**Hand-over after the visit: slim servo for small gliders**

The customer is a model-aircraft brand that sells only online. It wants a slim hobby servo that turns a horn to the position a standard receiver commands. It will take 100,000 a year. They aim for 3 US dollars each ex works, bagged with the horn.

**Where it goes.** It drops through a 22 x 8.3 mm cut-out in a flat mounting plate, and the lead goes through the same opening beside it. Two 2 mm screws, 27.4 mm apart on the long centre line, hold it. There is 18 mm of depth below the mounting face and 6.5 mm above it, horn included. Mass is 4.7 g at most, with lead and plug.

**What it does.** It moves a 0.7 mm wire pushrod.
- Stall torque: 0.108 N m at 4.8 V, drawing no more than 1.5 W
- Rod force in normal flight: 4 N, again and again
- Rod stroke: at least 10 mm for pulses of 1 to 2 ms, sent every 20 ms
- Speed: 60 degrees in 0.2 s without load
- Free play: no more than 0.4 mm at the rod

**Supply.** 4.8 to 6 V from the receiver, through three 0.64 mm square pins at 2.54 mm pitch, with plus in the middle.

**Returns.** These cost the brand more than the servo earns. Three causes lead the list:
- A surface jams in the grass and the drive strips or burns. It should survive ten seconds of full-power stall.
- The buyer turns the horn too far by hand and ruins the position sensing.
- Somebody lifts the model by the lead. It should take a 5 N tug.

Parcels are thin padded envelopes that get dropped, so nothing may work loose from a 1 m fall. In use it meets dust and dry grass, but not water.

Processes and suppliers are open.

# The design

**What the rod asks of an 8 mm case**

The cut-out leaves about 8 mm for the case. With 0.6 mm walls, some 6.7 mm is clear inside, and that width governs nearly everything.

A 10 mm stroke over 90 degrees needs a horn radius of at least 7.1 mm. I take 8.1 mm, which gives 2 x 8.1 x sin 45° = 11.5 mm. Normal flight then needs 4 N x 8.1 mm = 0.032 N m. At stall the rod sees 0.108 / 0.0081 = 13 N, and that is the load case for teeth, stops and tabs.

**Motor upright, board behind it**

A 7 mm motor does not fit the clear width, so the can is 6 mm across and 10 mm long. Laid flat, it would need a face gear to turn the drive through 90 degrees, at a module of 0.14. Standing upright, it lets every axis be parallel and every gear be a plain spur gear.

The motor stands near the middle of the 21.7 mm case, with the output at one end. The bay behind it takes the control board, 5.6 x 15.9 x 0.6 mm, also upright. A board lying under the motor would deepen the case and add wall all round.

**Five stages to reach 244 : 1**

The bought coreless motor gives 0.75 mN m at stall and 17,000 rpm at 4.8 V. With 3% lost in the transistor bridge and 61% gear efficiency, the output needs 0.108 / (0.00075 x 0.97 x 0.61) = 243 : 1. Five stages of 3.75, 4.5, 2.62, 2.31 and 2.4 give 244 : 1.

Four stages would average 3.95. The last mesh needs module 0.25, and the largest wheel that fits has 24 teeth and is 6.48 mm across. Its pinion would have six teeth on a 1.5 mm pitch circle round a 0.7 mm pin, with little wall beneath them. The fifth stage allows ten teeth and 0.66 mm of wall.

To save length, the gears share axles. The second and fourth run on one 0.7 mm steel pin. The third runs free on the sensor's shaft, below the output gear. The first has its own 0.5 mm pin.

**Nylon teeth sized for a jam**

Steel gears would shrug off a stall. But the four free gears hold about 120 mm³, which is 0.16 g in glass-filled nylon and 0.94 g in steel. The mass limit cannot carry the difference, nor the price the cutting. All five are moulded in PA6-GF30.

The last mesh carries 0.108 N m / 3.04 mm = 36 N at stall. Over 2.53 mm of face at module 0.25, with a form factor near 0.5, that is about 110 MPa at the root. Moist PA6-GF30 bears about 170 MPa in bending. At 4 N on the rod the figure falls to 33 MPa, against about 50 in fatigue.

**A sensor built into the case**

A closed potentiometer brings its own housing, shaft and bush, and all three cost money. Here the middle section is the housing. A bought carbon wafer, 6 mm across, sits in a ribbed pocket under the output. A stamped phosphor bronze wiper turns above it on a nylon carrier.

The shaft is stainless steel, cold headed, hardened and ground. Its two flats are ground in one setting, so carrier and output gear each fit one way only. The horn's spline is on the output gear itself, so the shaft carries no rod torque.

The controller drives 90 degrees each way and solid stops act at 94. That is 188 degrees in all, inside the 220 degree track, so a horn turned by hand cannot run the wiper off its end unless it breaks a stop. At stall the stop takes 0.108 N m / 2 mm = 54 N on about 1.4 mm², or 39 MPa.

**Four mouldings in one stack**

A tub with a lid cannot hold a deck at mid-height with gears above and the motor below. The case is therefore a top, a middle and a bottom section, plus a cover plate that closes the sensor pocket. All are PA6, which flows well enough to fill 0.6 mm walls.

The middle section's deck holds both gear pins and the bush of the shaft. A spigot round the gear room, with 0.01 mm of play a side, lines the top section's bearings up with the deck and hinders dust. Four 1 x 15 mm screws enter from above and form about 2 mm of thread in the bottom section.

The output gear's 3 mm journal runs in a 3.03 mm bore in the top section, and the shaft in a 1.02 mm bush in the deck. The rod pulls about 2.5 mm above the upper bearing, and the bush lies 7.5 mm below it. The bush therefore takes 13 x 2.5 / 7.5 = 4.3 N from the rod.

**Lead and electronics**

The lead is three 0.7 mm cores side by side in a channel about 0.7 mm deep, so it adds next to nothing to the width that must pass the cut-out. A tongue on the top section squeezes it by 0.15 mm on a saddle, to keep a tug off the solder joints.

The board reads the supply and chops it to 4.8 V for the motor. The sensor resolves 220 / 1024 = 0.21 degrees.

**Building it, and not repairing it**

1. The gear pin, the motor and the short pin go into the middle section.
2. The shaft, with carrier and staked wiper, comes up through the deck.
3. The gears are stacked in the order second, first, third, fourth. The output gear is then pressed on and keeps the rest in. The shaft's foot stands on an anvil meanwhile, because the cover plate is too thin for that force.
4. Wafer, cover plate and board enter from below, and the wires are soldered while pads and tags stand free.
5. Bottom section, top section, screws, labels and horn follow.

With the horn off, four screws open the case, but a new gear means pulling the output gear off its press fit. At this price a failed servo is replaced.

**Check against the brief**

- **Cut-out and screws:** met. The case is 21.7 x 8.1 mm with its side label and lead, against 22 x 8.3 mm, and the 3 mm slots, for screws with flanged heads, are centred 27.4 mm apart.
- **Depth and height:** met, with 16.1 of 18 mm below the mounting face and 5.5 of 6.5 mm above.
- **Mass, 4.7 g:** to be tested. The budget lands on the limit with no margin, so first shots must be weighed.
- **Stall torque:** to be tested. It is 0.108 N m on paper, with nothing spare if efficiency falls below 61%.
- **Power:** to be tested. The motor takes 0.3 A x 4.8 V = 1.44 W and the logic under 0.05 W. That is within 1.5 W on paper, but leaves almost nothing for scatter between motors.
- **4 N running force:** to be tested. The last mesh sees 33 MPa against about 50 in fatigue, but that sum leaves out the notch at the tooth root. It must be worked in before release: above a factor of 1.5 the teeth need a wider face.
- **Stroke:** met, 2 x 8.1 x sin 45° = 11.5 mm against 10 mm.
- **Speed:** to be tested. The motor alone allows 417 degrees/s. With a fifth lost to friction, 60 degrees take 0.18 s.
- **Free play:** to be tested. I estimate 2 degrees, or 0.28 mm at the horn's outer hole, plus 0.1 mm between wire and hole. That is just inside the limit, and only if the gear bores are held to 0.01 mm by lapped core pins.
- **Ten-second stall:** to be tested. The teeth hold on paper while cool, at 110 of 170 MPa, but there is no fuse, and the motor's heating and the 0.7 mm mounting tabs are unproven and have to be calculated first. A hard crash can still strip teeth, which the brand must be asked about.
- **Turning too far by hand:** not met yet. The stops act 16 degrees before the track ends, but 13 N at the outer hole already gives 39 MPa, against about 45 at yield for moist PA6. A hand can push harder, so the stop needs more area.
- **5 N tug and 1 m drop:** to be tested. The lead's grip on its saddle is still to be calculated. The middle section's wall outside the screw holes is only 0.3 mm at its foot; if it cracks, the screws must move inward.
- **Dust:** to be tested. There are laps and lips, but no seals.
- **Plug:** met.
- **Signal and supply:** to be tested on a finished board, since only the bare board is drawn here.
- **Price:** not costed, so 3 dollars at 100,000 a year isn't shown until parts, tools and assembly are quoted. Moulded gears, the built-in sensor and the single moulded deck serve it.

design.py (build123d, millimetres) builds the pieces and their assembly, and ends with product, the parts list, where each made piece names the folder of its shop programs. Its other words: bodies: what moves as one, the first standing still; joins: how the copies of a body hold; joints: a tree, each at 0 in the pose drawn; flexible: thin and springy; stops: copies that meet at the end of a range; couples: gears, screws, belts and cables; cables: drawn only; order: each copy with the way it comes from, and how far; show: about six seconds of the product at work; stands: false if it is held, hung or bolted down; mounted: what a wall, door or bench holds; part_of: the larger machine; yearly: how many are made in a year; spec: the ratings, loads, sizes and flows of such a product; drives: what moves each axis; tools: tool points with their payload. Part 1 of 2:

FILE: design.py
"""Slim 4.7 g radio-control servo: coreless motor, five spur stages, built-in potentiometer, single-arm horn."""
import math

from build123d import *


def polar(radius, degrees, about=(0, 0)):
    return about[0] + radius * math.cos(math.radians(degrees)), about[1] + radius * math.sin(math.radians(degrees))


# ---- Case. x runs toward the output end, the label side is -y.
LENGTH, WIDTH, CORNER = 21.7, 8, 0.7
WALL = 0.6
DRAFT = 0.5
PLAY, FIT = 0.05, 0.2  # a side at lips, and in slots and pockets that only hold
LEAD_IN = 0.15
HEEL = 1.3  # radius under both ends
STEP_X, LOW_SEAM, UPPER_SEAM = -2.6, 4, 12.7
PLATE_Z = 5.8
PLATE_TOP = PLATE_Z + WALL
SPAN, TAB_Z, TAB_TOP, TAB_CORNER, TAB_EDGE = 29.5, 16.1, 16.8, 0.3, 0.15
SLOT, SLOT_PITCH = 3, 27.4  # open slots for two 2 mm mounting screws with flanged heads
PLATEAU_TOP, PLATEAU_INSET, PLATEAU_SLOPE = 17.4, 0.2, 20
ROOF = 16.7  # underside of the top section's roof
BOSS_X, BOSS_WIDTH, BOSS_TOP, BOSS_SLOPE = 1, 6.2, 18.2, 35
DIMPLE_D, DIMPLE_DEPTH, PIP_D = 2.1, 0.35, 0.5
COLLAR_D, COLLAR_TOP = 4.7, 18.45
BLEND, FOOT_BLEND = 0.3, 0.2  # on the upper edges of plateau and boss, and round the boss's foot
LIP, LIP_RISE = 0.55, 0.6  # locating lips behind the lower seam
LAP, LAP_RISE, LAP_PLAY = 0.3, 0.5, 0.01  # the spigot round the gear room, which lines the top section's bearings up with the deck's
PARTITION_X = -5.2  # between the board's room and the gears
CHANNEL_X, CHANNEL_WIDTH, CHANNEL_DEPTH = -6.85, 2.3, 0.75  # for the lead, in the back face
CHANNEL_TOP = 10.8  # the lead turns into the case here, over a saddle
TONGUE, LEAD_SQUEEZE = 0.8, 0.15  # the top section's tongue presses it on the saddle

# ---- Screws
SCREW_X, SCREW_Y = 9.9, 3.05
SCREWS = [(x, y) for x in (-SCREW_X, SCREW_X) for y in (-SCREW_Y, SCREW_Y)]
SCREW_D, SCREW_HEAD, HEAD_HEIGHT, SCALLOP_D = 1, 1.5, 0.55, 1.6
SCREW_LENGTH, SCREW_PITCH, SCREW_HOLE, SCREW_PILOT, PILOT_END = 15, 0.3, 1.15, 0.8, 1.2
POST = 0.95  # from a screw's axis to the inner faces of its corner post
HORN_SCREW_HEAD = 1.8
HORN_SCREW_D, HORN_SCREW_LENGTH, HORN_SCREW_PILOT = 1.2, 3.5, 1

# ---- Labels, left blank
FILM, LABEL_CORNER = 0.1, 0.5
SIDE_LABEL, SIDE_LABEL_Z = (13.2, 7.9), 8.3
TOP_LABEL, TOP_LABEL_X, RECESS_MARGIN = 5.1, -5.6, 0.2

# ---- Gear train. The motor drives the first gear on the short pin; the second and fourth run on the gear pin, the third on the output's shaft.
MOTOR_CENTRES, SHORT_CENTRES, OUTPUT_CENTRES = 2.66, 3.85, 4.3
MOTOR_ANGLE, SHORT_ANGLE = 153, 196  # of the motor from the short pin, and of the short pin from the gear pin
# Each stage: module, pressure angle, pinion teeth, wheel teeth, the pinion's profile shift, both tip diameters, and how far and which way the pinion lies from the wheel
STAGES = [
    (0.14, 25, 8, 30, 0.35, 1.46, 4.4, MOTOR_CENTRES, MOTOR_ANGLE),
    (0.14, 25, 10, 45, 0.3, 1.74, 6.48, SHORT_CENTRES, SHORT_ANGLE),
    (0.18, 25, 13, 34, 0.4, 2.8, 6.46, OUTPUT_CENTRES, 180),
    (0.2, 27.5, 13, 30, 0.25, 3.06, 6.26, OUTPUT_CENTRES, 0),
    (0.25, 27.5, 10, 24, 0.28, 3.08, 6.48, OUTPUT_CENTRES, 180),
]
RATIOS = [wheel / pinion for _, _, pinion, wheel, *_ in STAGES]  # 244 : 1 in all
TIP_CLEARANCE, BACKLASH = 0.04, 0.02
FLANK_SPARE = 0.1  # modules of involute below the lowest point of contact
# Plays and grips are on the diameter. The bores are formed by ground core pins, lapped to 0.01 after the first shots, as in any servo's gear tools.
RUN, JOURNAL_PLAY, PRESS = 0.02, 0.03, 0.03
OUTPUT_PRESS = 0.01  # of the output gear on its shaft: glass-filled nylon bears little stretch, and the flat carries the turn
GAP, END_PLAY, HUB_RISE, HUB_WALL = 0.15, 0.07, 0.05, 0.2  # between wheels, along each axle, and the thrust hubs that keep the wheels apart
GATE_RADIUS, GATE_WELL, GATE_SINK = 1.4, 0.8, 0.12  # each wheel's gate is sunk below its face
AXIS_X = (LENGTH - WIDTH) / 2
PIN_X = AXIS_X - OUTPUT_CENTRES
SHORT_PIN_AT = polar(SHORT_CENTRES, SHORT_ANGLE, (PIN_X, 0))
MOTOR_AT = polar(MOTOR_CENTRES, MOTOR_ANGLE, SHORT_PIN_AT)
DECK_Z, DECK_TOP = 10.45, 10.9
PAD_D, PAD = 1.8, 0.1  # thrust pads on the deck
FIRST_FACE, SECOND_FACE, THIRD_FACE, FOURTH_FACE = 0.75, 0.45, 0.75, 1.4
WEB_D, WEB_DROP = 5.4, 0.35  # inside its teeth the second wheel is thicker, and dips into a dish in the deck
SECOND_Z = DECK_TOP + PAD
DISH_Z = DECK_TOP - WEB_DROP
POCKET_TOP = DISH_Z - WALL
THIRD_Z = SECOND_Z + SECOND_FACE + GAP
FIRST_TOP = THIRD_Z + FIRST_FACE
FOURTH_Z = THIRD_Z + THIRD_FACE + GAP
OUTPUT_Z = FOURTH_Z + FOURTH_FACE + GAP
OUTPUT_FACE = ROOF - END_PLAY - OUTPUT_Z
PIN_D, PIN_LENGTH, PIN_Z = 0.7, 8.5, 9.15  # both pins are pressed into the deck, and the top section's seats push onto them
SHORT_PIN_D, SHORT_PIN_LENGTH, SHORT_PIN_BOSS = 0.5, 3, 1
PIN_PRESS, SEAT_PLAY = 0.01, 0.01
JOURNAL_D, GROOVE_D, GROOVE_DEPTH = 3, 4.2, 0.7  # of the output gear
TRAVEL, OVERTRAVEL = 90, 4  # degrees each way that the controller drives, and on to the stops
LUG_ANGLE, LUG_D, LUG_SHOULDER, LUG_TOP_D, LUG_TOP = 60, 5.35, 17.1, 4.4, 17.75  # the stop lug, which follows the slope of the boss above it
SPLINE_TEETH, SPLINE_D, SPLINE_ROOT, SPLINE_LAND, SPLINE_LENGTH = 15, 2.9, 2.5, 0.17, 1.8

# ---- Horn
HORN_Z, HUB_D, HUB_HEIGHT = 18.65, 4.7, 2.95
ARM, ARM_DROP, ARM_ROOT, ARM_TIP = 1.25, 0.35, 3.6, 2.9
HOLE_D, HOLE_COUNT, HOLE_PITCH, REACH = 0.8, 4, 1.5, 8.1

# ---- Motor
MOTOR_D, MOTOR_LENGTH, MOTOR_SHAFT, MOTOR_STICKOUT = 6, 10, 0.6, 2.1
NOSE_D, NOSE, CAP_D, CAP = 2.2, 0.2, 5.2, 0.9
RIBS, RIB_ANGLE, RIB_HEIGHT, RIB_CRUSH = 6, 10, 0.1, 0.09  # crush ribs in its pocket and the track's; the crush is on the diameter
PINION_Z, PINION_HEIGHT, PINION_PRESS = 11.3, 1.25, 0.01

# ---- Potentiometer
POT_D, SPIGOT = 5.6, 0.6
TRACK_D, TRACK, TRACK_BORE = 6, 0.5, 1.2
TRACK_Z = PLATE_TOP + SPIGOT
EAR, EAR_REACH = 1.2, 3.6  # keys the track
CLAMP_PIPS, CLAMP_PIP_D, CLAMP_RADIUS, CLAMP_RISE = 3, 0.5, 2.55, 0.1  # on the spigot, crushed against the track
TAG_Y, TAG_PITCH, TAG_WIDTH, TAG_THICK, TAG_LENGTH = -1.9, 1, 0.5, 0.15, 3
SHAFT_D, SHAFT_FOOT, SHAFT_POINT, SHAFT_Z, SHAFT_TOP = 1, 0.9, 0.1, PLATE_TOP + END_PLAY, 16.6
SHAFT_FLAT, FLAT_Z = 0.3, 14.7  # from the axis; the flat is longer than the round seat below it, so it enters the output gear first
SHAFT_HEAD, SHAFT_HEAD_HEIGHT, HEAD_FLAT = 1.8, 0.6, 0.6
CARRIER_Z, CARRIER_D, CARRIER, CARRIER_HUB_D, CARRIER_HEIGHT = 8.4, 5.2, 0.7, 2.8, 1.3
BUSH_D = 2.2
PEG_D, PEG_HEAD_D, PEG_HEAD, PEGS = 0.5, 0.9, 0.25, [(-1.9, 1.05), (-1.9, -0.55)]
WIPER, WIPER_BACK, WIPER_FRONT, WIPER_CORNER = 0.08, -2.35, -1.45, 0.8  # strip thickness, and the base from x to x
FINGER, FINGER_YS = 0.5, (-0.85, 1.9)  # the inner finger runs on the collector ring, the outer on the carbon arc
FINGER_START, FINGER_RADIUS, FINGER_ANGLE = -1.35, 0.4, 17
FINGER_PRELOAD = 5  # degrees that the fingers are bent beyond their place: 0.25 at the toes, 0.07 N each, which also holds the carrier up against the bush
TOE, TOE_RADIUS, TOE_ANGLE = 0.1, 0.2, 25  # turned up, so that a round face slides on the carbon
WIPER_TURN = 37  # at mid travel the outer toe lies opposite the tags, in the middle of the arc

# ---- Control board, upright across the room beside the motor
BOARD_X, BOARD_Y, BOARD_Z = -8.4, -0.35, 0.7
BOARD_WIDTH, BOARD_HEIGHT, BOARD, BOARD_CORNER = 5.6, 15.9, 0.6, 0.4
BOARD_ROOM_X, GUIDE = -7.05, 0.35  # where its room ends at the motor's pocket, and how far the guide ribs reach over its edges
LEAD_PADS = [(u, 14.9) for u in (-1.2, 0, 1.2)]  # signal, plus, ground
TRACK_PADS = [(u, 1) for u in (1.8, 0.6, -0.6)]  # ground end, wiper, plus end
MOTOR_PADS = [(-1.8, 1), (0.3, 2.4)]
WIRE_HOLE = 0.5

# ---- Lead and plug: three sockets at 2.54 mm for the 0.64 mm square pins of a JR receiver
CORE_D = 0.7
LEAD_Y, LEAD_BEND = (WIDTH - CHANNEL_DEPTH) / 2, 2.25  # in the channel, and its radius over the saddle
LEAD_LOOP = [(-6.7, 10.5, 3.8), (-3.7, 16.6, 3.6), (7.5, 24.8, 5.3), (23.5, 28.4, 9.5), (37.5, 28, 14.4), (45, 24.5, 15.8)]
LEAD_TWIST = [0, 0, 5, 35, 75, 105]
MOTOR_WIRE, TRACK_WIRE = 0.4, 0.3
PLUG_LENGTH, PLUG_WIDTH, PLUG_THICK, PLUG_PITCH = 13.5, 7.9, 2.6, 2.54
SOCKET, CONTACT, CONTACT_LENGTH, PLUG_PIN, PLUG_FRONT = 1.7, 1.6, 11.5, 0.64, 0.8
GRIP_LENGTH, GRIP_THICK = 4.8, 3.1
WINDOW_X, WINDOW, LATCH = 9.3, 2.2, 3
PLUG_AT, PLUG_TURN = (51.5, 15.3), (-55, 35, 140)

BASE = (Align.CENTER, Align.CENTER, Align.MIN)
HANG = (Align.CENTER, Align.CENTER, Align.MAX)


def level(z):
    return Plane.XY.offset(z)


def lean(height):
    """How far a drafted wall moves in over that height."""
    return height * math.tan(math.radians(DRAFT))


def drafted_block(length, width, wide_z, narrow_z, corner=0, at=(0, 0)):
    """A block of that size at wide_z, drafted toward narrow_z, with rounded upright edges."""
    with BuildPart() as block:
        with BuildSketch(Plane((*at, wide_z), x_dir=(1, 0, 0), z_dir=(0, 0, narrow_z - wide_z))):
            Rectangle(length, width)
        extrude(amount=abs(narrow_z - wide_z), taper=DRAFT)
        if corner:
            fillet(block.edges().group_by(Axis.Z)[1], corner)
    return block.part


def room(mouth, floor, wall, x0=-LENGTH, x1=LENGTH, channel=False):
    """The inside of the case from x0 to x1: within the walls and corner posts, and behind the lead's channel. It narrows from mouth to floor."""
    x0, x1 = max(x0, wall - LENGTH / 2), min(x1, LENGTH / 2 - wall)
    grown = wall + lean(abs(floor - mouth))
    post = POST + grown - WALL
    with BuildPart() as inside:
        add(drafted_block(x1 - x0, WIDTH - 2 * wall, mouth, floor, at=((x0 + x1) / 2, 0)))
        with Locations(*[(x + math.copysign(post, x), y + math.copysign(post, y)) for x, y in SCREWS]):
            add(drafted_block(4 * post, 4 * post, floor, mouth, post), mode=Mode.SUBTRACT)
        if channel:
            with Locations((CHANNEL_X + CHANNEL_WIDTH / 2 + WALL - LENGTH / 2, WIDTH - CHANNEL_DEPTH - grown)):
                add(drafted_block(LENGTH, WIDTH, floor, mouth, 1.5 * WALL), mode=Mode.SUBTRACT)
    return inside.part


def lap(play=0):
    """The block that the gear room's spigot is cut from: the inner half of its four walls, clear of the corner posts."""
    clear = POST + 2 * PLAY
    with BuildPart() as spigot:
        with BuildSketch(level(UPPER_SEAM)):
            for x, y in ((SCREW_X - clear, WIDTH / 2 - TOP_WALL + LAP), (LENGTH / 2 - TOP_WALL + LAP, SCREW_Y - clear)):
                with Locations(((PARTITION_X + x) / 2, 0)):
                    Rectangle(x - PARTITION_X + 2 * play, 2 * (y + play))
        extrude(amount=LAP_RISE + 5 * play)
    return spigot.part


def lead_channel(z0, z1):
    return drafted_block(CHANNEL_WIDTH, 2 * CHANNEL_DEPTH, z0, z1, at=(CHANNEL_X, WIDTH / 2))


def lead_bend(side):
    """Along x: the saddle inside the lead's bend (side -1), or the room that the bend takes (side 1)."""
    with BuildPart() as bend:
        with Locations(Location((CHANNEL_X, LEAD_Y - LEAD_BEND, CHANNEL_TOP), (0, 90, 0))):
            Cylinder(LEAD_BEND + side * (CORE_D - LEAD_SQUEEZE) / 2, 2 * CHANNEL_WIDTH)
    return bend.part


def involute(angle):
    return math.tan(angle) - angle


def gear_outline(module, alpha, teeth, shift, root, foot, tip, turn):
    """Involute teeth, each flank as one arc from foot to tip, with a full round root; the first tooth points along turn."""
    pitch = module * teeth / 2
    base = pitch * math.cos(alpha)
    thickness = module * (math.pi / 2 + 2 * shift * math.tan(alpha)) - BACKLASH / 2

    def half(radius):
        return math.degrees(thickness / (2 * pitch) + involute(alpha) - involute(math.acos(base / radius)))

    with BuildLine() as tooth:
        flank = ThreePointArc(*[polar(r, half(r)) for r in (foot, (foot + tip) / 2, tip)])
        normal, gap = (flank % 0).rotate(Axis.Z, 90), Vector(polar(1, 180 / teeth))
        rounding = (root * normal.dot(gap) - normal.dot(flank @ 0)) / (1 - normal.dot(gap))
        stem = Line(flank @ 0, gap * (root + rounding) - normal * rounding)
        mirror(about=Plane.XZ)
        Line(flank @ 1, polar(tip, -half(tip)))
        ThreePointArc(stem @ 1, gap * root, Vector((stem @ 1).X, -(stem @ 1).Y).rotate(Axis.Z, 360 / teeth))
    with BuildSketch() as outline:
        make_face([edge.rotate(Axis.Z, turn + 360 * k / teeth) for k in range(teeth) for edge in tooth.edges()])
    return outline.sketch


def stage_outline(stage, wheel):
    """The pinion or the wheel of a stage. Root and foot follow from the other's tip, and the wheel's shift from the centres; a tooth of the pinion faces a gap."""
    module, angle, *counts, shift, pinion_tip, wheel_tip, centres, way = STAGES[stage]
    alpha, tips = math.radians(angle), (pinion_tip / 2, wheel_tip / 2)
    bases = [module * teeth / 2 * math.cos(alpha) for teeth in counts]
    working = math.acos(sum(bases) / centres)
    if wheel:
        shift = (involute(working) - involute(alpha)) * sum(counts) / (2 * math.tan(alpha)) - shift
    own, other = (1, 0) if wheel else (0, 1)
    roll = centres * math.sin(working) - math.sqrt(tips[other] ** 2 - bases[other] ** 2) - FLANK_SPARE * module
    turn = way + (180 / counts[own] if wheel else 180)
    return gear_outline(module, alpha, counts[own], shift, centres - tips[other] - TIP_CLEARANCE, math.hypot(bases[own], roll), tips[own], turn)


def spline_outline(z, tight=0):
    """Teeth with flanks of 30 degrees; tight is on the diameter."""
    tip, root = (math.degrees(SPLINE_LAND / d) for d in (SPLINE_D, SPLINE_ROOT))
    pitch = 360 / SPLINE_TEETH
    tooth = [(SPLINE_ROOT, root - pitch / 2), (SPLINE_D, -tip), (SPLINE_D, tip), (SPLINE_ROOT, pitch / 2 - root)]
    with BuildSketch(level(z)) as spline:
        Polygon(*[polar(d / 2, k * pitch + angle) for k in range(SPLINE_TEETH) for d, angle in tooth], align=None)
        if tight:
            offset(amount=-tight / 2, kind=Kind.INTERSECTION)
    return spline.sketch


def ring_sector(z, inner, outer, middle, angle):
    with BuildSketch(level(z)) as sector:
        with BuildLine():
            arcs = [CenterArc((0, 0), d / 2, middle - angle / 2, angle) for d in (inner, outer)]
            for end in (0, 1):
                Line(arcs[0] @ end, arcs[1] @ end)
        make_face()
    return sector.sketch


def bore(d, z_mouth, z_end, lead_in=LEAD_IN):
    """A round hole along z with a lead-in at its mouth, as a solid to subtract."""
    way = math.copysign(lead_in, z_end - z_mouth)
    with BuildPart() as hole:
        with BuildSketch(Plane.XZ):
            Polygon((0, z_mouth), (d / 2 + lead_in, z_mouth), (d / 2, z_mouth + way), (d / 2, z_end), (0, z_end), align=None)
        revolve(axis=Axis.Z)
    return hole.part


def keyed_bore(d, flat, z_flat, z_end, tight):
    """A tight bore from z = 0 whose flat, toward +x, begins at z_flat with a ramp, as a solid to subtract."""
    ramp = d / 2 + PLAY - flat
    with BuildPart() as hole:
        add(bore(d - tight, 0, z_end, PLAY))
        with BuildSketch(Plane.XZ):
            Polygon((d / 2 + PLAY, z_flat), (d, z_flat), (d, z_end), (flat - tight / 2, z_end), (flat - tight / 2, z_flat + ramp), align=None)
        extrude(amount=d, both=True, mode=Mode.SUBTRACT)
    return hole.part


def ribbed_pocket(d, z_end, turn=0):
    """A pocket from the middle section's underside whose crush ribs centre and grip a round part, as a solid to subtract."""
    with BuildPart() as pocket:
        add(bore(d - RIB_CRUSH, PLATE_TOP, z_end))
        for k in range(RIBS):
            flute = ring_sector(PLATE_TOP, d / 2, d - RIB_CRUSH + 2 * RIB_HEIGHT, turn + 360 * (k + 0.5) / RIBS, 360 / RIBS - RIB_ANGLE)
            extrude(flute, amount=z_end - PLATE_TOP, dir=(0, 0, 1))
    return pocket.part


def lug_sweep(angle, play=0):
    """The stop lug's section, swept through that angle about the output axis and centred toward -x."""
    rim, crest, foot, top = LUG_D / 2 + play, LUG_TOP_D / 2 + play / 2, ROOF - END_PLAY, LUG_TOP + play
    with BuildPart() as lug:
        with BuildSketch(Plane.XZ.rotated((0, 0, 180 - angle / 2))):
            Polygon((SPLINE_ROOT / 2, foot), (rim, foot), (rim, LUG_SHOULDER), (crest, top), (SPLINE_ROOT / 2, top), align=None)
        revolve(axis=Axis.Z, revolution_arc=angle)
    return lug.part


# ---- Case. All four pieces are drawn where they lie in the servo.
TOP_WALL, MIDDLE_WALL = WALL + lean(TAB_Z - UPPER_SEAM), WALL + lean(UPPER_SEAM - LOW_SEAM)  # from the body's outline, so that the draft leaves a full wall
LUG_WAY = LUG_ANGLE + 2 * (TRAVEL + OVERTRAVEL)
CORINGS = [(1.6, -2.1, 2.4), (1.6, 2.1, 2.4), (0.7, 0, 1.1), (-6, -2.85, 0.8)]  # x, y and diameter


def make_top_section():
    with BuildPart() as top:
        add(drafted_block(LENGTH, WIDTH, TAB_Z, UPPER_SEAM, CORNER))
        with BuildSketch(level(TAB_Z)) as tabs:  # mounting tabs
            Rectangle(SPAN, WIDTH)
            with Locations(*[(side * (SLOT_PITCH + SLOT) / 2, 0) for side in (-1, 1)]):
                SlotCenterToCenter(SLOT, SLOT, mode=Mode.SUBTRACT)
            fillet(tabs.vertices().filter_by(lambda corner: abs(corner.X) > SPAN / 2 - PLAY), TAB_CORNER)
        extrude(amount=TAB_TOP - TAB_Z)
        fillet(top.edges().group_by(Axis.Z)[-1], TAB_EDGE)
        with BuildSketch(level(TAB_TOP)):  # plateau, scalloped round the screw heads
            Rectangle(LENGTH - 2 * PLATEAU_INSET, WIDTH - 2 * PLATEAU_INSET)
        extrude(amount=PLATEAU_TOP - TAB_TOP, taper=PLATEAU_SLOPE)
        fillet(top.edges().group_by(Axis.Z)[-1], BLEND)
        with BuildSketch(level(TAB_TOP)):
            with Locations(*[(x + math.copysign(SCALLOP_D / 2, x), y + math.copysign(SCALLOP_D / 2, y)) for x, y in SCREWS]):
                RectangleRounded(2 * SCALLOP_D, 2 * SCALLOP_D, SCALLOP_D / 2)
        extrude(amount=PLATEAU_TOP - TAB_TOP, taper=-PLATEAU_SLOPE, mode=Mode.SUBTRACT)
        with BuildSketch(level(PLATEAU_TOP)):  # recess for the label
            with Locations((TOP_LABEL_X, 0)):
                RectangleRounded(TOP_LABEL + 2 * RECESS_MARGIN, TOP_LABEL + 2 * RECESS_MARGIN, LABEL_CORNER)
        extrude(amount=-FILM, mode=Mode.SUBTRACT)
        with BuildSketch(level(PLATEAU_TOP)):  # raised boss over the gear pins and the output
            with Locations(((BOSS_X + AXIS_X) / 2, 0)):
                SlotCenterToCenter(AXIS_X - BOSS_X, BOSS_WIDTH)
        extrude(amount=BOSS_TOP - PLATEAU_TOP, taper=BOSS_SLOPE)
        fillet(top.edges(Select.LAST).group_by(Axis.Z)[0], FOOT_BLEND)
        fillet(top.edges().group_by(Axis.Z)[-1], BLEND)
        with Locations((AXIS_X, 0, PLATEAU_TOP)):
            Cylinder(COLLAR_D / 2, COLLAR_TOP - PLATEAU_TOP, align=BASE)
        fillet(top.edges().group_by(Axis.Z)[-1], BLEND / 2)
        with Locations((BOSS_X, 0, BOSS_TOP)):  # dimple, with a pip in its middle
            Cone((DIMPLE_D - DIMPLE_DEPTH) / 2, DIMPLE_D / 2, DIMPLE_DEPTH, align=HANG, mode=Mode.SUBTRACT)
        with Locations((BOSS_X, 0, BOSS_TOP - DIMPLE_DEPTH)):
            Cylinder(PIP_D / 2, DIMPLE_DEPTH / 2, align=BASE)
        # The board's room and the gear room, with a rib between them that keeps the grease in
        add(room(UPPER_SEAM, ROOF, TOP_WALL, x1=PARTITION_X - WALL / 2), mode=Mode.SUBTRACT)
        add(room(UPPER_SEAM, ROOF, TOP_WALL, x0=PARTITION_X + WALL / 2), mode=Mode.SUBTRACT)
        add(lap(LAP_PLAY), mode=Mode.SUBTRACT)
        with BuildPart():  # tongue that grips the lead
            with Locations((CHANNEL_X, WIDTH / 2 - TOP_WALL, UPPER_SEAM)):
                Box(CHANNEL_WIDTH - FIT, WALL, TONGUE, align=(Align.CENTER, Align.MIN, Align.MAX))
            add(lead_bend(1), mode=Mode.SUBTRACT)
        with BuildSketch(level(ROOF)):  # cored out under the boss, round the seats of the gear pin and the output
            with Locations((BOSS_X, 0)):
                Circle(BOSS_WIDTH / 2 - 1.25 * WALL)
                Rectangle(AXIS_X - BOSS_X, BOSS_WIDTH - 2.5 * WALL, align=(Align.MIN, Align.CENTER))
            with Locations((AXIS_X, 0)):
                Circle(LUG_D / 2 + END_PLAY + WALL, mode=Mode.SUBTRACT)
            with Locations(SHORT_PIN_AT):
                Circle(SHORT_PIN_BOSS / 2 + FIT, mode=Mode.SUBTRACT)
            with Locations(((PIN_X + AXIS_X) / 2, 0)):
                SlotCenterToCenter(AXIS_X - PIN_X, PIN_D + 2.5 * WALL, mode=Mode.SUBTRACT)
        extrude(amount=WALL, mode=Mode.SUBTRACT)
        # The stop lug runs in a recess, whose two ends are solid roof. Between them an arc dips into the output gear and adds to both stop and bearing
        with Locations((AXIS_X, 0)):
            add(lug_sweep(LUG_WAY, END_PLAY), mode=Mode.SUBTRACT)
        arc = ring_sector(ROOF, JOURNAL_D, GROOVE_D - 2 * PLAY, 0, 360 - LUG_WAY)
        extrude(Pos(AXIS_X, 0) * arc, amount=GROOVE_DEPTH, dir=(0, 0, -1))
        with Locations((AXIS_X, 0)):  # output bearing
            add(bore(JOURNAL_D + JOURNAL_PLAY, ROOF - GROOVE_DEPTH, COLLAR_TOP, PLAY), mode=Mode.SUBTRACT)
        with Locations((PIN_X, 0)):  # seat of the gear pin
            add(bore(PIN_D + SEAT_PLAY, ROOF, PIN_Z + PIN_LENGTH + END_PLAY, 2 * PLAY), mode=Mode.SUBTRACT)
        # The short pin's boss keeps the first gear down, and a rib ties it to the wall
        x, y = SHORT_PIN_AT
        add(drafted_block(WALL, WIDTH / 2 + y - WALL / 2, ROOF, UPPER_SEAM + LAP_RISE + GAP, at=(x, (y - WIDTH / 2 + WALL / 2) / 2)))
        with BuildSketch(level(FIRST_TOP + END_PLAY)):
            with Locations(SHORT_PIN_AT):
                Circle(SHORT_PIN_BOSS / 2)
        extrude(amount=ROOF - FIRST_TOP - END_PLAY, taper=-DRAFT)
        with Locations(SHORT_PIN_AT):
            add(bore(SHORT_PIN_D + SEAT_PLAY, FIRST_TOP + END_PLAY, DECK_Z + SHORT_PIN_LENGTH + GAP, 2 * PLAY), mode=Mode.SUBTRACT)
        with Locations(*SCREWS):
            add(bore(SCREW_HOLE, TAB_TOP, UPPER_SEAM, PLAY), mode=Mode.SUBTRACT)
    return top.part


def make_middle_section():
    lap_top = UPPER_SEAM + LAP_RISE
    with BuildPart() as middle:
        add(drafted_block(LENGTH, WIDTH, UPPER_SEAM, LOW_SEAM, CORNER))
        with Locations((STEP_X, 0, PLATE_TOP)):  # step in the lower seam
            Box(LENGTH, 2 * WIDTH, PLATE_TOP, align=(Align.MIN, Align.CENTER, Align.MAX), mode=Mode.SUBTRACT)
        # Gear tray inside its spigot, with the thrust pads of the second and third gear and the holes for both pins
        add(lap())
        chamfer(middle.edges().group_by(Axis.Z)[-1], 2 * PLAY)
        add(room(lap_top, DECK_TOP, TOP_WALL, x0=PARTITION_X + WALL / 2), mode=Mode.SUBTRACT)
        with Locations((PIN_X, 0, DISH_Z)):
            Cylinder((WEB_D + FIT) / 2, WEB_DROP, align=BASE, mode=Mode.SUBTRACT)
        for x, z in ((PIN_X, DISH_Z + PAD), (AXIS_X, THIRD_Z)):
            with Locations((x, 0, DISH_Z)):
                Cylinder(PAD_D / 2, z - DISH_Z, align=BASE)
        with Locations((PIN_X, 0)):
            add(bore(PIN_D - PIN_PRESS, DISH_Z + PAD, PIN_Z, PLAY), mode=Mode.SUBTRACT)
        with Locations(SHORT_PIN_AT):
            add(bore(SHORT_PIN_D - PIN_PRESS, DECK_TOP, DECK_Z, PLAY / 2), mode=Mode.SUBTRACT)
        # The board's room, open from end to end; its edges slide between the corner posts and two guide ribs
        add(room(LOW_SEAM, PLATE_TOP, MIDDLE_WALL, channel=True), mode=Mode.SUBTRACT)
        add(room(UPPER_SEAM, DECK_TOP, TOP_WALL, x1=PARTITION_X - WALL / 2, channel=True), mode=Mode.SUBTRACT)
        with BuildPart(mode=Mode.SUBTRACT):
            add(room(PLATE_TOP, DECK_TOP, MIDDLE_WALL + PLAY, x1=BOARD_ROOM_X, channel=True))
            with Locations(*[(BOARD_X + (BOARD + FIT + WALL) / 2, BOARD_Y + side * BOARD_WIDTH / 2) for side in (-1, 1)]):
                add(drafted_block(WALL, 2 * GUIDE, DECK_TOP, PLATE_TOP), mode=Mode.SUBTRACT)
        # The lead's channel, and the notch by which it enters
        add(lead_channel(LOW_SEAM, CHANNEL_TOP), mode=Mode.SUBTRACT)
        with BuildPart(mode=Mode.SUBTRACT):
            with Locations((CHANNEL_X, WIDTH / 2, CHANNEL_TOP)):
                Box(CHANNEL_WIDTH, WIDTH / 2, UPPER_SEAM - CHANNEL_TOP, align=BASE)
            add(lead_bend(-1), mode=Mode.SUBTRACT)
        with Locations(MOTOR_AT):  # the motor's pocket, and the hole that centres its nose
            add(ribbed_pocket(MOTOR_D, DECK_Z), mode=Mode.SUBTRACT)
            add(bore(NOSE_D + SEAT_PLAY, DECK_Z, DECK_TOP, PLAY), mode=Mode.SUBTRACT)
        with Locations((AXIS_X, 0)):  # the potentiometer's pocket: the track's seat, the tight slot for its ear, and the shaft's bush
            add(ribbed_pocket(TRACK_D, TRACK_Z + TRACK, 180 / RIBS), mode=Mode.SUBTRACT)
        with BuildSketch(Plane.YZ.offset(AXIS_X)):
            flank = [((EAR - PRESS) / 2 + LEAD_IN, PLATE_TOP), ((EAR - PRESS) / 2, TRACK_Z), ((EAR - PRESS) / 2, TRACK_Z + TRACK)]
            Polygon(*flank, *[(-y, z) for y, z in reversed(flank)], align=None)
        extrude(amount=-EAR_REACH - FIT / 2, mode=Mode.SUBTRACT)
        with BuildSketch(level(TRACK_Z + TRACK)):
            with Locations((AXIS_X, 0)):
                Circle(POT_D / 2)
        extrude(amount=POCKET_TOP - TRACK_Z - TRACK, taper=DRAFT, mode=Mode.SUBTRACT)
        bush_z = CARRIER_Z + CARRIER_HEIGHT
        with Locations((AXIS_X, 0, bush_z)):
            Cylinder(BUSH_D / 2, POCKET_TOP - bush_z, align=BASE)
        with Locations((AXIS_X, 0)):
            add(bore(SHAFT_D + RUN, bush_z, THIRD_Z), mode=Mode.SUBTRACT)
        with BuildSketch(level(PLATE_TOP)):  # cored out on both sides of the motor's pocket
            for x, y, d in CORINGS:
                with Locations((x, y)):
                    Circle(d / 2)
        extrude(amount=POCKET_TOP - PLATE_TOP, taper=DRAFT, mode=Mode.SUBTRACT)
        with Locations(*SCREWS):
            add(bore(SCREW_HOLE, UPPER_SEAM, LOW_SEAM, PLAY), mode=Mode.SUBTRACT)
    return middle.part


def make_cover_plate():
    inset = lean(UPPER_SEAM - PLATE_TOP)
    with BuildPart() as plate:
        with BuildSketch(level(PLATE_Z)):
            RectangleRounded(LENGTH - 2 * inset, WIDTH - 2 * inset, CORNER)
            with Locations((STEP_X, 0)):
                Rectangle(LENGTH, 2 * WIDTH, align=(Align.MAX, Align.CENTER), mode=Mode.SUBTRACT)
            with Locations(MOTOR_AT):  # clears the motor
                Circle((MOTOR_D + FIT) / 2, mode=Mode.SUBTRACT)
            with Locations(*SCREWS):
                Circle(SCREW_HOLE / 2, mode=Mode.SUBTRACT)
        extrude(amount=WALL)
        with Locations((AXIS_X, 0, PLATE_TOP)):  # spigot, gripped by the same ribs as the track
            Cylinder(TRACK_D / 2, SPIGOT - CLAMP_RISE, align=BASE)
        chamfer(plate.edges().group_by(Axis.Z)[-1], LEAD_IN)
        with Locations((AXIS_X, 0, TRACK_Z - CLAMP_RISE)):  # its pips clamp the track in its seat
            with PolarLocations(CLAMP_RADIUS, CLAMP_PIPS, start_angle=90):
                Cylinder(CLAMP_PIP_D / 2, CLAMP_RISE + RIB_CRUSH / 2, align=BASE)
        with Locations((AXIS_X, 0)):  # the shaft's foot meets this floor when the horn is pushed on
            add(bore(SHAFT_FOOT + 2 * FIT, TRACK_Z - CLAMP_RISE, PLATE_TOP), mode=Mode.SUBTRACT)
        with BuildSketch(level(PLATE_Z)):  # the track's three tags pass here
            with Locations((AXIS_X, TAG_Y)):
                Rectangle(2 * TAG_PITCH + TAG_WIDTH + FIT, WALL)
        extrude(amount=TRACK_Z - CLAMP_RISE - PLATE_Z, mode=Mode.SUBTRACT)
        # Lip that locates the bottom section
        add(room(PLATE_Z, PLATE_Z - LIP_RISE, WALL + PLAY, x0=LENGTH / 2 - WALL - PLAY - LIP))
        chamfer(plate.edges().group_by(Axis.Z)[0], PLAY)
    return plate.part


def make_bottom_section():
    with BuildPart() as bottom:
        add(drafted_block(LENGTH, WIDTH, PLATE_Z, 0))
        fillet(bottom.edges().filter_by(Axis.Y).group_by(Axis.Z)[0], HEEL)
        fillet([edge for edge in bottom.edges() if abs(edge.center().Y) > WIDTH / 4 and edge.center().Z < PLATE_Z - WALL], CORNER)
        with BuildPart(mode=Mode.SUBTRACT):
            add(room(PLATE_Z, WALL, WALL, channel=True))
            with BuildSketch(Plane.XZ):
                with Locations((0, WALL)):
                    RectangleRounded(LENGTH - WALL, 2 * PLATE_Z, HEEL, align=(Align.CENTER, Align.MIN))
            extrude(amount=WIDTH, both=True, mode=Mode.INTERSECT)
        with Locations((STEP_X, 0, LOW_SEAM)):  # step in the seam
            Box(LENGTH, 2 * WIDTH, PLATE_Z, align=(Align.MAX, Align.CENTER, Align.MIN), mode=Mode.SUBTRACT)
        with BuildSketch(level(WALL)):  # seat of the motor's rear cap, sunk into the floor
            with Locations((MOTOR_AT[0], 0)):
                Rectangle(CAP_D + 2 * WALL, WIDTH - WALL)
        extrude(amount=WALL / 2)
        with Locations(MOTOR_AT):
            add(bore(CAP_D + FIT, 1.5 * WALL, DECK_Z - MOTOR_LENGTH - PLAY, 2 * PLAY), mode=Mode.SUBTRACT)
        add(lead_channel(0, LOW_SEAM), mode=Mode.SUBTRACT)
        for z, way in ((LOW_SEAM, -1), (PLATE_Z, 1)):  # lead-ins on the wall that slides over the track's wires
            with BuildSketch(Plane.YZ.offset(STEP_X)):
                y = WALL - WIDTH / 2
                Polygon((y - LEAD_IN, z), (y + PLAY, z), (y + PLAY, z - WALL), align=None)
            extrude(amount=way * MOTOR_D / 2, mode=Mode.SUBTRACT)
        # Two ribs rise past the seam and locate in the middle section
        for face, way in ((-WIDTH / 2 + WALL, 1), (WIDTH / 2 - CHANNEL_DEPTH - WALL, -1)):
            with BuildSketch(Plane.YZ.offset(CHANNEL_X)):
                stand_off = lean(UPPER_SEAM - LOW_SEAM) + PLAY
                section = [(0, WALL), (0, LOW_SEAM), (stand_off, LOW_SEAM), (stand_off + PLAY, LOW_SEAM + LIP_RISE), (LIP, LOW_SEAM + LIP_RISE), (LIP + PLAY, WALL)]
                Polygon(*[(face + way * y, z) for y, z in section], align=None)
            extrude(amount=WALL / 2, both=True)
        for x, y in SCREWS:  # pilot holes: the screws form their thread in the lower part
            with Locations((x, y)):
                add(bore(SCREW_PILOT, LOW_SEAM, PILOT_END), mode=Mode.SUBTRACT)
                add(bore(SCREW_HOLE, PLATE_Z, LOW_SEAM, PLAY), mode=Mode.SUBTRACT)
    return bottom.part


# ---- Gears, each about its own axis with the free face of its wheel at z = 0
def make_pinion():
    """Comes pressed on the motor's shaft."""
    with BuildPart() as pinion:
        extrude(stage_outline(0, wheel=False), amount=PINION_HEIGHT, dir=(0, 0, 1))
        add(bore(MOTOR_SHAFT - PINION_PRESS, 0, PINION_HEIGHT, PLAY), mode=Mode.SUBTRACT)
    return pinion.part


def gate_well(z=0, way=1):
    with BuildPart() as well:
        with Locations((GATE_RADIUS, 0, z)):
            add(bore(GATE_WELL - GATE_SINK, 0, way * GATE_SINK, GATE_SINK / 2))
    return well.part


def compound_gear(stage, face, height, axle, way=1, drop=0):
    """The wheel of one stage, the pinion of the next above it (below it, for way -1), and a thrust hub on the pinion's end."""
    along = (0, 0, way)
    with BuildPart() as gear:
        extrude(stage_outline(stage, wheel=True), amount=face, dir=along)
        extrude(stage_outline(stage + 1, wheel=False), amount=height - HUB_RISE, dir=along)
        with BuildSketch():
            Circle(axle / 2 + HUB_WALL)
        extrude(amount=height, dir=along)
        if drop:
            Cylinder(WEB_D / 2, drop, align=HANG)
        add(bore(axle + RUN, -drop, way * height, PLAY), mode=Mode.SUBTRACT)
        add(gate_well(-drop, way), mode=Mode.SUBTRACT)
    return gear.part


def make_first_gear():
    return compound_gear(0, FIRST_FACE, FIRST_TOP - DECK_TOP, SHORT_PIN_D, way=-1)


def make_second_gear():
    return compound_gear(1, SECOND_FACE, FOURTH_Z - SECOND_Z, PIN_D, drop=WEB_DROP)


def make_third_gear():
    return compound_gear(2, THIRD_FACE, OUTPUT_Z - END_PLAY - THIRD_Z, SHAFT_D)


def make_fourth_gear():
    return compound_gear(3, FOURTH_FACE, ROOF - END_PLAY - FOURTH_Z, PIN_D)


def make_output_gear():
    spline_z = HORN_Z - OUTPUT_Z - PLAY
    top = HORN_Z + SPLINE_LENGTH - OUTPUT_Z
    with BuildPart() as gear:
        extrude(stage_outline(4, wheel=True), amount=OUTPUT_FACE, dir=(0, 0, 1))
        # Groove for the top section's arc; the stop lug stands on what is left of it
        extrude(ring_sector(OUTPUT_FACE, JOURNAL_D, GROOVE_D, 0, 360 - LUG_ANGLE), amount=GROOVE_DEPTH, dir=(0, 0, -1), mode=Mode.SUBTRACT)
        with Locations((0, 0, -OUTPUT_Z)):
            add(lug_sweep(LUG_ANGLE))
        with Locations((0, 0, OUTPUT_FACE)):
            Cylinder(JOURNAL_D / 2, spline_z - OUTPUT_FACE, align=BASE)
        extrude(spline_outline(spline_z), amount=top - spline_z)
        with BuildSketch(Plane.XZ):  # lead-in for the horn
            Polygon((SPLINE_ROOT / 2 - PLAY, top), (JOURNAL_D / 2, top), (JOURNAL_D / 2, top - (JOURNAL_D - SPLINE_ROOT) / 2 - PLAY), align=None)
        revolve(axis=Axis.Z, mode=Mode.SUBTRACT)
        add(bore(HORN_SCREW_PILOT, top, SHAFT_TOP + WALL - OUTPUT_Z), mode=Mode.SUBTRACT)
        # The shaft's round part carries the side load and its flat the turn; its end stops on the floor of the bore
        add(keyed_bore(SHAFT_D, SHAFT_FLAT, FLAT_Z - OUTPUT_Z, SHAFT_TOP - OUTPUT_Z, OUTPUT_PRESS), mode=Mode.SUBTRACT)
        add(gate_well(), mode=Mode.SUBTRACT)
    return gear.part


def make_horn():
    arm_top = HUB_HEIGHT - ARM_DROP
    with BuildPart() as horn:
        Cylinder(HUB_D / 2, HUB_HEIGHT, align=BASE)
        fillet(horn.edges().group_by(Axis.Z)[-1], 0.2)
        with BuildPart() as arm:
            with BuildSketch(level(arm_top - ARM)):
                Polygon((0, -ARM_ROOT / 2), (0, ARM_ROOT / 2), (-REACH, ARM_TIP / 2), (-REACH, -ARM_TIP / 2), align=None)
                with Locations((-REACH, 0)):
                    Circle(ARM_TIP / 2)
            extrude(amount=ARM)
            fillet(arm.edges().group_by(Axis.Z)[-1], 0.15)
        with Locations(*[(k * HOLE_PITCH - REACH, 0, arm_top) for k in range(HOLE_COUNT)]):
            Hole(HOLE_D / 2, ARM)
        extrude(spline_outline(0, PRESS), amount=SPLINE_LENGTH, dir=(0, 0, 1), mode=Mode.SUBTRACT)  # a push fit, without play
        Cone(SPLINE_D / 2 + PLAY, SPLINE_ROOT / 2 - PLAY, (SPLINE_D - SPLINE_ROOT) / 2 + 2 * PLAY, align=BASE, mode=Mode.SUBTRACT)  # lead-in
        with Locations((0, 0, HUB_HEIGHT)):
            CounterBoreHole(HORN_SCREW_D / 2 + PLAY, (HORN_SCREW_HEAD + FIT) / 2, HEAD_HEIGHT)
    return horn.part


# ---- Potentiometer
def make_potentiometer_shaft():
    """Stands on z = 0. The flat on its head drives the carrier, the one on its end is driven by the output gear; both face +x, so each part fits one way only."""
    head_z = CARRIER_Z - SHAFT_Z
    with BuildPart() as shaft:
        Cylinder(SHAFT_FOOT / 2, head_z, align=BASE)
        chamfer(shaft.edges().group_by(Axis.Z)[0], SHAFT_POINT)
        with Locations((0, 0, head_z)):
            Cylinder(SHAFT_HEAD / 2, SHAFT_HEAD_HEIGHT, align=BASE)
            Cylinder(SHAFT_D / 2, SHAFT_TOP - CARRIER_Z, align=BASE)
        chamfer(shaft.edges().group_by(Axis.Z)[-1], SHAFT_POINT)
        with Locations((HEAD_FLAT, 0, 0), (SHAFT_FLAT, 0, FLAT_Z - SHAFT_Z)):
            Box(SHAFT_HEAD, SHAFT_HEAD, SHAFT_TOP, align=(Align.MIN, Align.CENTER, Align.MIN), mode=Mode.SUBTRACT)
    return shaft.part


def make_wiper_carrier(staked=True):
    """The two pegs are heat staked over the wiper; as moulded they are plain and longer."""
    with BuildPart() as carrier:
        Cylinder(CARRIER_D / 2, CARRIER, align=BASE)
        Cylinder(CARRIER_HUB_D / 2, CARRIER_HEIGHT, align=BASE)
        with Locations(Rot(Z=WIPER_TURN)):
            with Locations(*PEGS):
                Cylinder(PEG_D / 2, WIPER + (0 if staked else PEG_HEAD * (PEG_HEAD_D / PEG_D) ** 2), align=HANG)
                if staked:
                    with Locations((0, 0, -WIPER)):
                        Cylinder(PEG_HEAD_D / 2, PEG_HEAD, align=HANG)
        add(keyed_bore(SHAFT_HEAD, HEAD_FLAT, -LEAD_IN, SHAFT_HEAD_HEIGHT, PRESS), mode=Mode.SUBTRACT)
        add(bore(SHAFT_D + PLAY, SHAFT_HEAD_HEIGHT, CARRIER_HEIGHT, PLAY), mode=Mode.SUBTRACT)
    return carrier.part


WIPER_DROP = CARRIER_Z - WIPER - TRACK_Z - TRACK
FINGER_LENGTH = (WIPER_DROP - (FINGER_RADIUS + TOE_RADIUS + WIPER) * (1 - math.cos(math.radians(FINGER_ANGLE)))) / math.sin(math.radians(FINGER_ANGLE))
WIPER_EDGES = (FINGER_YS[0] - FINGER / 2, FINGER_YS[1] + FINGER / 2)


def make_wiper():
    """A strip with two spring fingers that join the carbon arc to the collector ring. Its underside is z = 0."""
    y0, y1 = WIPER_EDGES
    with BuildPart() as wiper:
        with BuildSketch():
            Polygon((WIPER_BACK, y0), (WIPER_FRONT, y0), (WIPER_FRONT, y1), (WIPER_BACK + WIPER_CORNER, y1), (WIPER_BACK, y1 - WIPER_CORNER), align=None)
            with Locations(*PEGS):
                Circle((PEG_D + PLAY) / 2, mode=Mode.SUBTRACT)
        extrude(amount=WIPER)
        for y in FINGER_YS:
            with BuildSketch(Plane.XZ.offset(-y)):
                with BuildLine():
                    sides = []
                    for lift in (0, WIPER):
                        root = Line((WIPER_FRONT, lift), (FINGER_START, lift))
                        knee = CenterArc((FINGER_START, -FINGER_RADIUS), FINGER_RADIUS + lift, 90, -FINGER_ANGLE)
                        leg = PolarLine(knee @ 1, FINGER_LENGTH, -FINGER_ANGLE)
                        toe = JernArc(leg @ 1, leg % 1, TOE_RADIUS + WIPER - lift, FINGER_ANGLE + TOE_ANGLE)
                        sides.append((root @ 0, PolarLine(toe @ 1, TOE, TOE_ANGLE) @ 1))
                    for ends in zip(*sides):
                        Line(*ends)
                make_face()
            extrude(amount=FINGER / 2, both=True)
    return wiper.part


def make_track():
    """Bought: a phenolic wafer with a collector ring from radius 1.2 to 1.95 and a carbon arc from 2.05 to 2.8, whose gap lies at the three solder tags."""
    with BuildPart() as track:
        Cylinder(TRACK_D / 2, TRACK, align=BASE)
        Box(EAR_REACH, EAR, TRACK, align=(Align.MAX, Align.CENTER, Align.MIN))
        Hole(TRACK_BORE / 2)
        with Locations((0, TAG_Y)):
            with GridLocations(TAG_PITCH, 0, 3, 1):
                Box(TAG_WIDTH, TAG_THICK, TAG_LENGTH, align=HANG)
    return track.part


def make_control_board():
    """The bare board: its foot is at y = 0, its underside at z = 0"""
    with BuildPart() as board:
        with BuildSketch() as outline:
            Rectangle(BOARD_WIDTH, BOARD_HEIGHT, align=(Align.CENTER, Align.MIN))
            chamfer(outline.vertices(), BOARD_CORNER)
            with Locations(*LEAD_PADS, *TRACK_PADS, *MOTOR_PADS):
                Circle(WIRE_HOLE / 2, mode=Mode.SUBTRACT)
        extrude(amount=BOARD)
    return board.part


def label(width, height):
    with BuildPart() as film:
        with BuildSketch():
            RectangleRounded(width, height, LABEL_CORNER)
        extrude(amount=FILM)
    return film.part


def make_side_label():
    return label(*SIDE_LABEL)


def make_top_label():
    return label(TOP_LABEL, TOP_LABEL)


# ---- Bought parts
def make_motor_can():
    """Its front face is z = 0; the two leads leave the side of the rear cap"""
    with BuildPart() as can:
        Cylinder(MOTOR_D / 2, MOTOR_LENGTH - CAP, align=HANG)
        fillet(can.edges().group_by(Axis.Z)[-1], 0.3)
        Cylinder(CAP_D / 2, MOTOR_LENGTH, align=HANG)
        Cylinder(NOSE_D / 2, NOSE, align=BASE)
        with Locations((0, 0, NOSE)):
            Hole((MOTOR_SHAFT + PLAY) / 2, MOTOR_LENGTH - CAP)
    return can.part


def make_motor_shaft():
    with BuildPart() as shaft:
        with Locations((0, 0, MOTOR_STICKOUT)):
            Cylinder(MOTOR_SHAFT / 2, MOTOR_STICKOUT + MOTOR_LENGTH - CAP - NOSE, align=HANG)
        chamfer(shaft.edges().group_by(Axis.Z)[-1], 0.1)
    return shaft.part


def ground_pin(d, length):
    with BuildPart() as pin:
        Cylinder(d / 2, length, align=BASE)
        chamfer(pin.edges().filter_by(GeomType.CIRCLE), d / 10)
    return pin.part


def make_gear_pin():
    return ground_pin(PIN_D, PIN_LENGTH)


def make_short_pin():
    return ground_pin(SHORT_PIN_D, SHORT_PIN_LENGTH)


def pan_screw(d, length, head):
    """A thread-forming screw for plastics, with a cross recess."""
    with BuildPart() as screw:
        Cylinder(head / 2, HEAD_HEIGHT, align=BASE)
        fillet(screw.edges().group_by(Axis.Z)[-1], HEAD_HEIGHT / 2)
        Cylinder(d / 2, length, align=HANG)
        chamfer(screw.edges().group_by(Axis.Z)[0], d / 5)
        for plane in (Plane.XZ, Plane.YZ):
            with BuildSketch(plane):
                Polygon((-head / 3, HEAD_HEIGHT), (-head / 10, 0.1), (head / 10, 0.1), (head / 3, HEAD_HEIGHT), align=None)
            extrude(amount=head / 12, both=True, mode=Mode.SUBTRACT)
    return screw.part


def make_case_screw():
    return pan_screw(SCREW_D, SCREW_LENGTH, SCREW_HEAD)


def make_horn_screw():
    return pan_screw(HORN_SCREW_D, HORN_SCREW_LENGTH, HORN_SCREW_HEAD)


def make_plug_housing():
    """The lead enters at x = 0; the latches and their windows are on top."""
    ways = [k * PLUG_PITCH for k in (-1, 0, 1)]
    with BuildPart() as plug:
        Box(PLUG_LENGTH, PLUG_WIDTH, PLUG_THICK, align=(Align.MIN, Align.CENTER, Align.CENTER))
        chamfer(plug.edges().filter_by(Axis.X).group_by(Axis.Z)[0], 0.45)  # the two bevels key it in the receiver
        Box(GRIP_LENGTH, PLUG_WIDTH, GRIP_THICK, align=(Align.MIN, Align.CENTER, Align.CENTER))
        chamfer(plug.edges().filter_by(Axis.Y).group_by(Axis.X)[1].filter_by(lambda edge: abs(edge.center().Z) > PLUG_THICK / 2 + PLAY), 0.2)
        with Locations(*[(0, y, 0) for y in ways]):
            Box(PLUG_LENGTH - PLUG_FRONT, SOCKET, SOCKET, align=(Align.MIN, Align.CENTER, Align.CENTER), mode=Mode.SUBTRACT)
            Box(2 * PLUG_LENGTH, PLUG_PIN + 0.3, PLUG_PIN + 0.3, mode=Mode.SUBTRACT)
        with BuildSketch(level(PLUG_THICK / 2)):
            with Locations(*[(WINDOW_X, y) for y in ways]):
                Rectangle(WINDOW, SOCKET)
            with Locations(*[(WINDOW_X - (WINDOW + LATCH) / 2, y + side * (SOCKET - 0.25) / 2) for y in ways for side in (-1, 1)]):
                Rectangle(LATCH, 0.25)
        extrude(amount=-PLUG_THICK / 2, mode=Mode.SUBTRACT)
    return plug.part


def make_plug_contact():
    """A box socket; its lance stands in the housing's window."""
    with BuildPart() as contact:
        with Locations((PLUG_LENGTH - PLUG_FRONT, 0, 0)):
            Box(CONTACT_LENGTH, CONTACT, CONTACT, align=(Align.MAX, Align.CENTER, Align.CENTER))
            Box(CONTACT_LENGTH, PLUG_PIN, PLUG_PIN, mode=Mode.SUBTRACT)
        with Locations((WINDOW_X, 0, CONTACT / 2)):
            Box(WINDOW, CONTACT, (PLUG_THICK - CONTACT) / 2, align=BASE)
    return contact.part


# ---- Places
PLUG_TILT = Rot(Z=PLUG_TURN[0]) * Rot(Y=PLUG_TURN[1]) * Rot(X=PLUG_TURN[2])
PLUG = Pos(*PLUG_AT, -(PLUG_TILT * Pos(PLUG_LENGTH, -PLUG_WIDTH / 2, PLUG_THICK / 2)).position.Z) * PLUG_TILT
BOARD_PLACE = Plane((BOARD_X + BOARD / 2, BOARD_Y, BOARD_Z), x_dir=(0, -1, 0), z_dir=(-1, 0, 0)).location


def on_board(pad):
    """Where a wire meets the board's back, which faces the motor."""
    return (BOARD_PLACE * Pos(*pad)).position


def wire(d, colour, *way):
    return {"d": d, "finish": f"{colour} plastic", "through": [["case", list(at), list(heading)] for at, heading in way]}

def lead_core(k, colour):
    """From the board over the saddle, down the channel, and in a loop to its socket. k counts across the ribbon."""
    x, y, bend = CHANNEL_X + k * CORE_D, LEAD_Y, 3 * CORE_D
    out, up = polar(LEAD_BEND, 45)
    way = [(on_board(LEAD_PADS[k + 1]), (1, (1 - k) / 3, 0.3)), ((x, y - LEAD_BEND + out, CHANNEL_TOP + up), (0, 1, -1)), ((x, y, CHANNEL_TOP), (0, 0, -1)), ((x, y, PLATE_TOP + bend / 2), (0, 0, -1))]
    along = (PLUG_TILT * Pos(1, 0, 0)).position
    loop = [Vector(CHANNEL_X, y, LOW_SEAM + WALL), *map(Vector, LEAD_LOOP), (PLUG * Pos(-PLUG_WIDTH / 2, 0, 0)).position]
    for before, here, after, twist in zip(loop, loop[1:], loop[2:], LEAD_TWIST):
        heading = ((here - before).normalized() + (after - here).normalized()).normalized()
        across = heading.cross(Vector(0, 0, 1)).normalized().rotate(Axis((0, 0, 0), heading), twist)
        way.append((here + across * k * CORE_D, heading))
    way.append(((PLUG * Pos(-2 * bend, -k * CORE_D, 0)).position, along))
    way += [((PLUG * Pos(depth, -k * PLUG_PITCH, 0)).position, along) for depth in (0, PLUG_LENGTH - PLUG_FRONT - CONTACT_LENGTH)]
    return wire(CORE_D, colour, *way)


def track_wire(k, colour):
    """From a tag of the track to the board. It is drawn along the motor's can and glued to it, 0.2 clear of the wall."""
    pad = on_board(TRACK_PADS[k + 1])
    z = pad.Z + (1 - k) * (TRACK_WIRE + PLAY)
    beside = [((*polar((MOTOR_D + TRACK_WIRE + PLAY) / 2, angle, MOTOR_AT), z), (*polar(1, angle - 90), 0)) for angle in (290, 270, 250, 230, 210)[:k + 4]]
    tag = (AXIS_X + k * TAG_PITCH, TAG_Y, TRACK_Z - TAG_LENGTH)
    return wire(TRACK_WIRE, colour, (tag, (0, 0, -1)), ((tag[0] - TAG_LENGTH, TAG_Y, z), (-1, 0, 0)), *beside, (pad, (-1, 0, 0)))


def motor_wire(k, colour):
    """From the motor's rear cap to the board."""
    pad = on_board(MOTOR_PADS[k])
    cap = Vector(*polar(CAP_D / 2, 150 + 15 * k, MOTOR_AT), DECK_Z - MOTOR_LENGTH + CAP - MOTOR_WIRE / 2)
    rise = ((BOARD_ROOM_X - FIT, cap.Y, (cap.Z + pad.Z) / 2), (-1, 0, 2 * (pad.Z - cap.Z)))
    return wire(MOTOR_WIRE, colour, (cap, (-1, 0, 0)), rise, (pad, (-1, 0, 0)))


if __name__ == "__main__":
    case_screw, contact = make_case_screw(), make_plug_contact()
    assembly = Compound(children=[
        Location() * make_bottom_section(),  # Bottom section-1
        Location() * make_cover_plate(),  # Cover plate-1
        Location() * make_middle_section(),  # Middle section-1
        Location() * make_top_section(),  # Top section-1
        *[Location((x, y, TAB_TOP)) * case_screw for x, y in SCREWS],  # Case screw
        Location((*MOTOR_AT, DECK_Z)) * make_motor_can(),  # Motor can-1
        Location((*MOTOR_AT, DECK_Z)) * make_motor_shaft(),  # Motor shaft-1
        Location((*MOTOR_AT, PINION_Z)) * make_pinion(),  # Pinion-1
        Location((*SHORT_PIN_AT, DECK_Z)) * make_short_pin(),  # Short pin-1
        Location((PIN_X, 0, PIN_Z)) * make_gear_pin(),  # Gear pin-1
        Location((*SHORT_PIN_AT, FIRST_TOP)) * make_first_gear(),  # First gear-1
        Location((PIN_X, 0, SECOND_Z)) * make_second_gear(),  # Second gear-1
        Location((AXIS_X, 0, THIRD_Z)) * make_third_gear(),  # Third gear-1
        Location((PIN_X, 0, FOURTH_Z)) * make_fourth_gear(),  # Fourth gear-1
        Location((AXIS_X, 0, OUTPUT_Z)) * make_output_gear(),  # Output gear-1
        Location((AXIS_X, 0, HORN_Z)) * make_horn(),  # Horn-1
        Location((AXIS_X, 0, HORN_Z + HUB_HEIGHT - HEAD_HEIGHT)) * make_horn_screw(),  # Horn screw-1
        Location((AXIS_X, 0, SHAFT_Z)) * make_potentiometer_shaft(),  # Potentiometer shaft-1
        Location((AXIS_X, 0, CARRIER_Z)) * make_wiper_carrier(),  # Wiper carrier-1
        Location((AXIS_X, 0, CARRIER_Z - WIPER), (0, 0, WIPER_TURN)) * make_wiper(),  # Wiper-1
        Location((AXIS_X, 0, TRACK_Z)) * make_track(),  # Track-1
        BOARD_PLACE * make_control_board(),  # Control board-1
        Location((0, -WIDTH / 2, SIDE_LABEL_Z), (90, 0, 0)) * make_side_label(),  # Side label-1
        Location((TOP_LABEL_X, 0, PLATEAU_TOP - FILM)) * make_top_label(),  # Top label-1
        PLUG * make_plug_housing(),  # Plug housing-1
        *[PLUG * Pos(0, k * PLUG_PITCH) * contact for k in (-1, 0, 1)],  # Plug contact
    ])

MOTOR = "coreless motor 6 x 10, 4.8 V, 17000 rpm, 0.3 A and 0.75 mN m at stall, with a brass pinion of 8 teeth, module 0.14, on its shaft of 0.6"
LEAD = "servo lead with JR plug, 3 pins at 2.54 mm, 32 AWG, 1 A"
GEAR_NYLON = "PA6-GF30"
UP, DOWN = [0, 0, 1], [0, 0, -1]
CASE_SCREWS = [f"Case screw-{k + 1}" for k in range(len(SCREWS))]


def moulded(folder, colour, material="PA6", **more):
    return {"folder": folder, "material": material, "finish": f"{colour} plastic", **more}


def steel_pin(d, length, grams):
    return {"bought": f"hardened and ground steel pin {d} x {length}", "material": "bearing steel 100Cr6", "finish": "steel", "grams": grams}


def tapping_screw(d, length, grams):
    return {"bought": f"pan head thread-forming screw for plastics {d} x {length}, cross recess", "material": "steel", "finish": "nickel", "grams": grams,
            "threads": [{"male": True, "d": d, "pitch": -SCREW_PITCH, "from": [0, 0, 0], "to": [0, 0, -length]}]}


def hinge(name, x, y, z, **more):
    return {"name": name, "type": "hinge", "on": "case", "moves": name, "at": [x, y, z], "axis": UP, **more}


product = {
    "name": "Slim sub-micro RC servo, 4.7 g",
    "yearly": 100000,
    "pieces": {
        "Bottom section": moulded("bottom_section", "black"),
        "Cover plate": moulded("cover_plate", "black"),
        "Middle section": moulded("middle_section", "black"),
        "Top section": moulded("top_section", "black"),
        "First gear": moulded("first_gear", "white", GEAR_NYLON),
        "Second gear": moulded("second_gear", "white", GEAR_NYLON),
        "Third gear": moulded("third_gear", "white", GEAR_NYLON),
        "Fourth gear": moulded("fourth_gear", "white", GEAR_NYLON),
        "Output gear": moulded("output_gear", "white", GEAR_NYLON),
        "Horn": moulded("horn", "#fdd835"),
        "Wiper carrier": moulded("wiper_carrier", "orange", set=True),
        "Potentiometer shaft": {"folder": "potentiometer_shaft", "material": "stainless steel 420", "finish": "stainless steel"},
        "Wiper": {"folder": "wiper", "material": "phosphor bronze", "finish": "silver", "flexible": True},
        "Control board": {"folder": "control_board", "material": "FR4", "finish": "green"},
        "Side label": {"folder": "side_label", "material": "PET", "finish": "#2c4a8c plastic"},
        "Top label": {"folder": "top_label", "material": "PET", "finish": "#1460bd plastic"},
        "Case screw": tapping_screw(SCREW_D, SCREW_LENGTH, 0.09),
        "Horn screw": tapping_screw(HORN_SCREW_D, HORN_SCREW_LENGTH, 0.035),
        "Motor can": {"bought": MOTOR, "material": "steel, nickel plated", "finish": "nickel", "grams": 1.4},
        "Motor shaft": {"bought": MOTOR, "material": "stainless steel", "finish": "steel", "grams": 0.023},
        "Pinion": {"bought": MOTOR, "material": "brass", "finish": "brass", "grams": 0.009},
        "Gear pin": steel_pin(PIN_D, PIN_LENGTH, 0.026),
        "Short pin": steel_pin(SHORT_PIN_D, SHORT_PIN_LENGTH, 0.005),
        "Track": {"bought": "potentiometer element 5k linear, 6 mm, 220 deg, carbon on phenolic, locating ear, 3 solder tags", "material": "phenolic laminate", "finish": "brown plastic", "grams": 0.04},
        "Plug housing": {"bought": LEAD, "material": "PA6", "finish": "black plastic", "grams": 0.2},
        "Plug contact": {"bought": LEAD, "material": "phosphor bronze", "finish": "gold", "grams": 0.07},
    },
    "bodies": {
        "case": ["Middle section-1"],
        "output": ["Output gear-1", "Horn-1", "Horn screw-1", "Potentiometer shaft-1", "Wiper carrier-1", "Wiper-1"],
        "fourth gear": ["Fourth gear-1"],
        "third gear": ["Third gear-1"],
        "second gear": ["Second gear-1"],
        "first gear": ["First gear-1"],
        "rotor": ["Motor shaft-1", "Pinion-1"],
    },
    "joins": [
        ["Motor can-1", "Middle section-1", "press"],
        ["Pinion-1", "Motor shaft-1", "press"],
        *[[piece, "Middle section-1", "press"] for piece in ("Gear pin-1", "Short pin-1", "Track-1", "Cover plate-1")],
        ["Horn-1", "Output gear-1", "press"],
        ["Output gear-1", "Potentiometer shaft-1", "press"],
        ["Wiper carrier-1", "Potentiometer shaft-1", "press"],
        ["Wiper carrier-1", "Wiper-1", "stake"],
        *[["Side label-1", piece, "glue"] for piece in ("Middle section-1", "Cover plate-1", "Bottom section-1")],
        ["Top label-1", "Top section-1", "glue"],
    ],
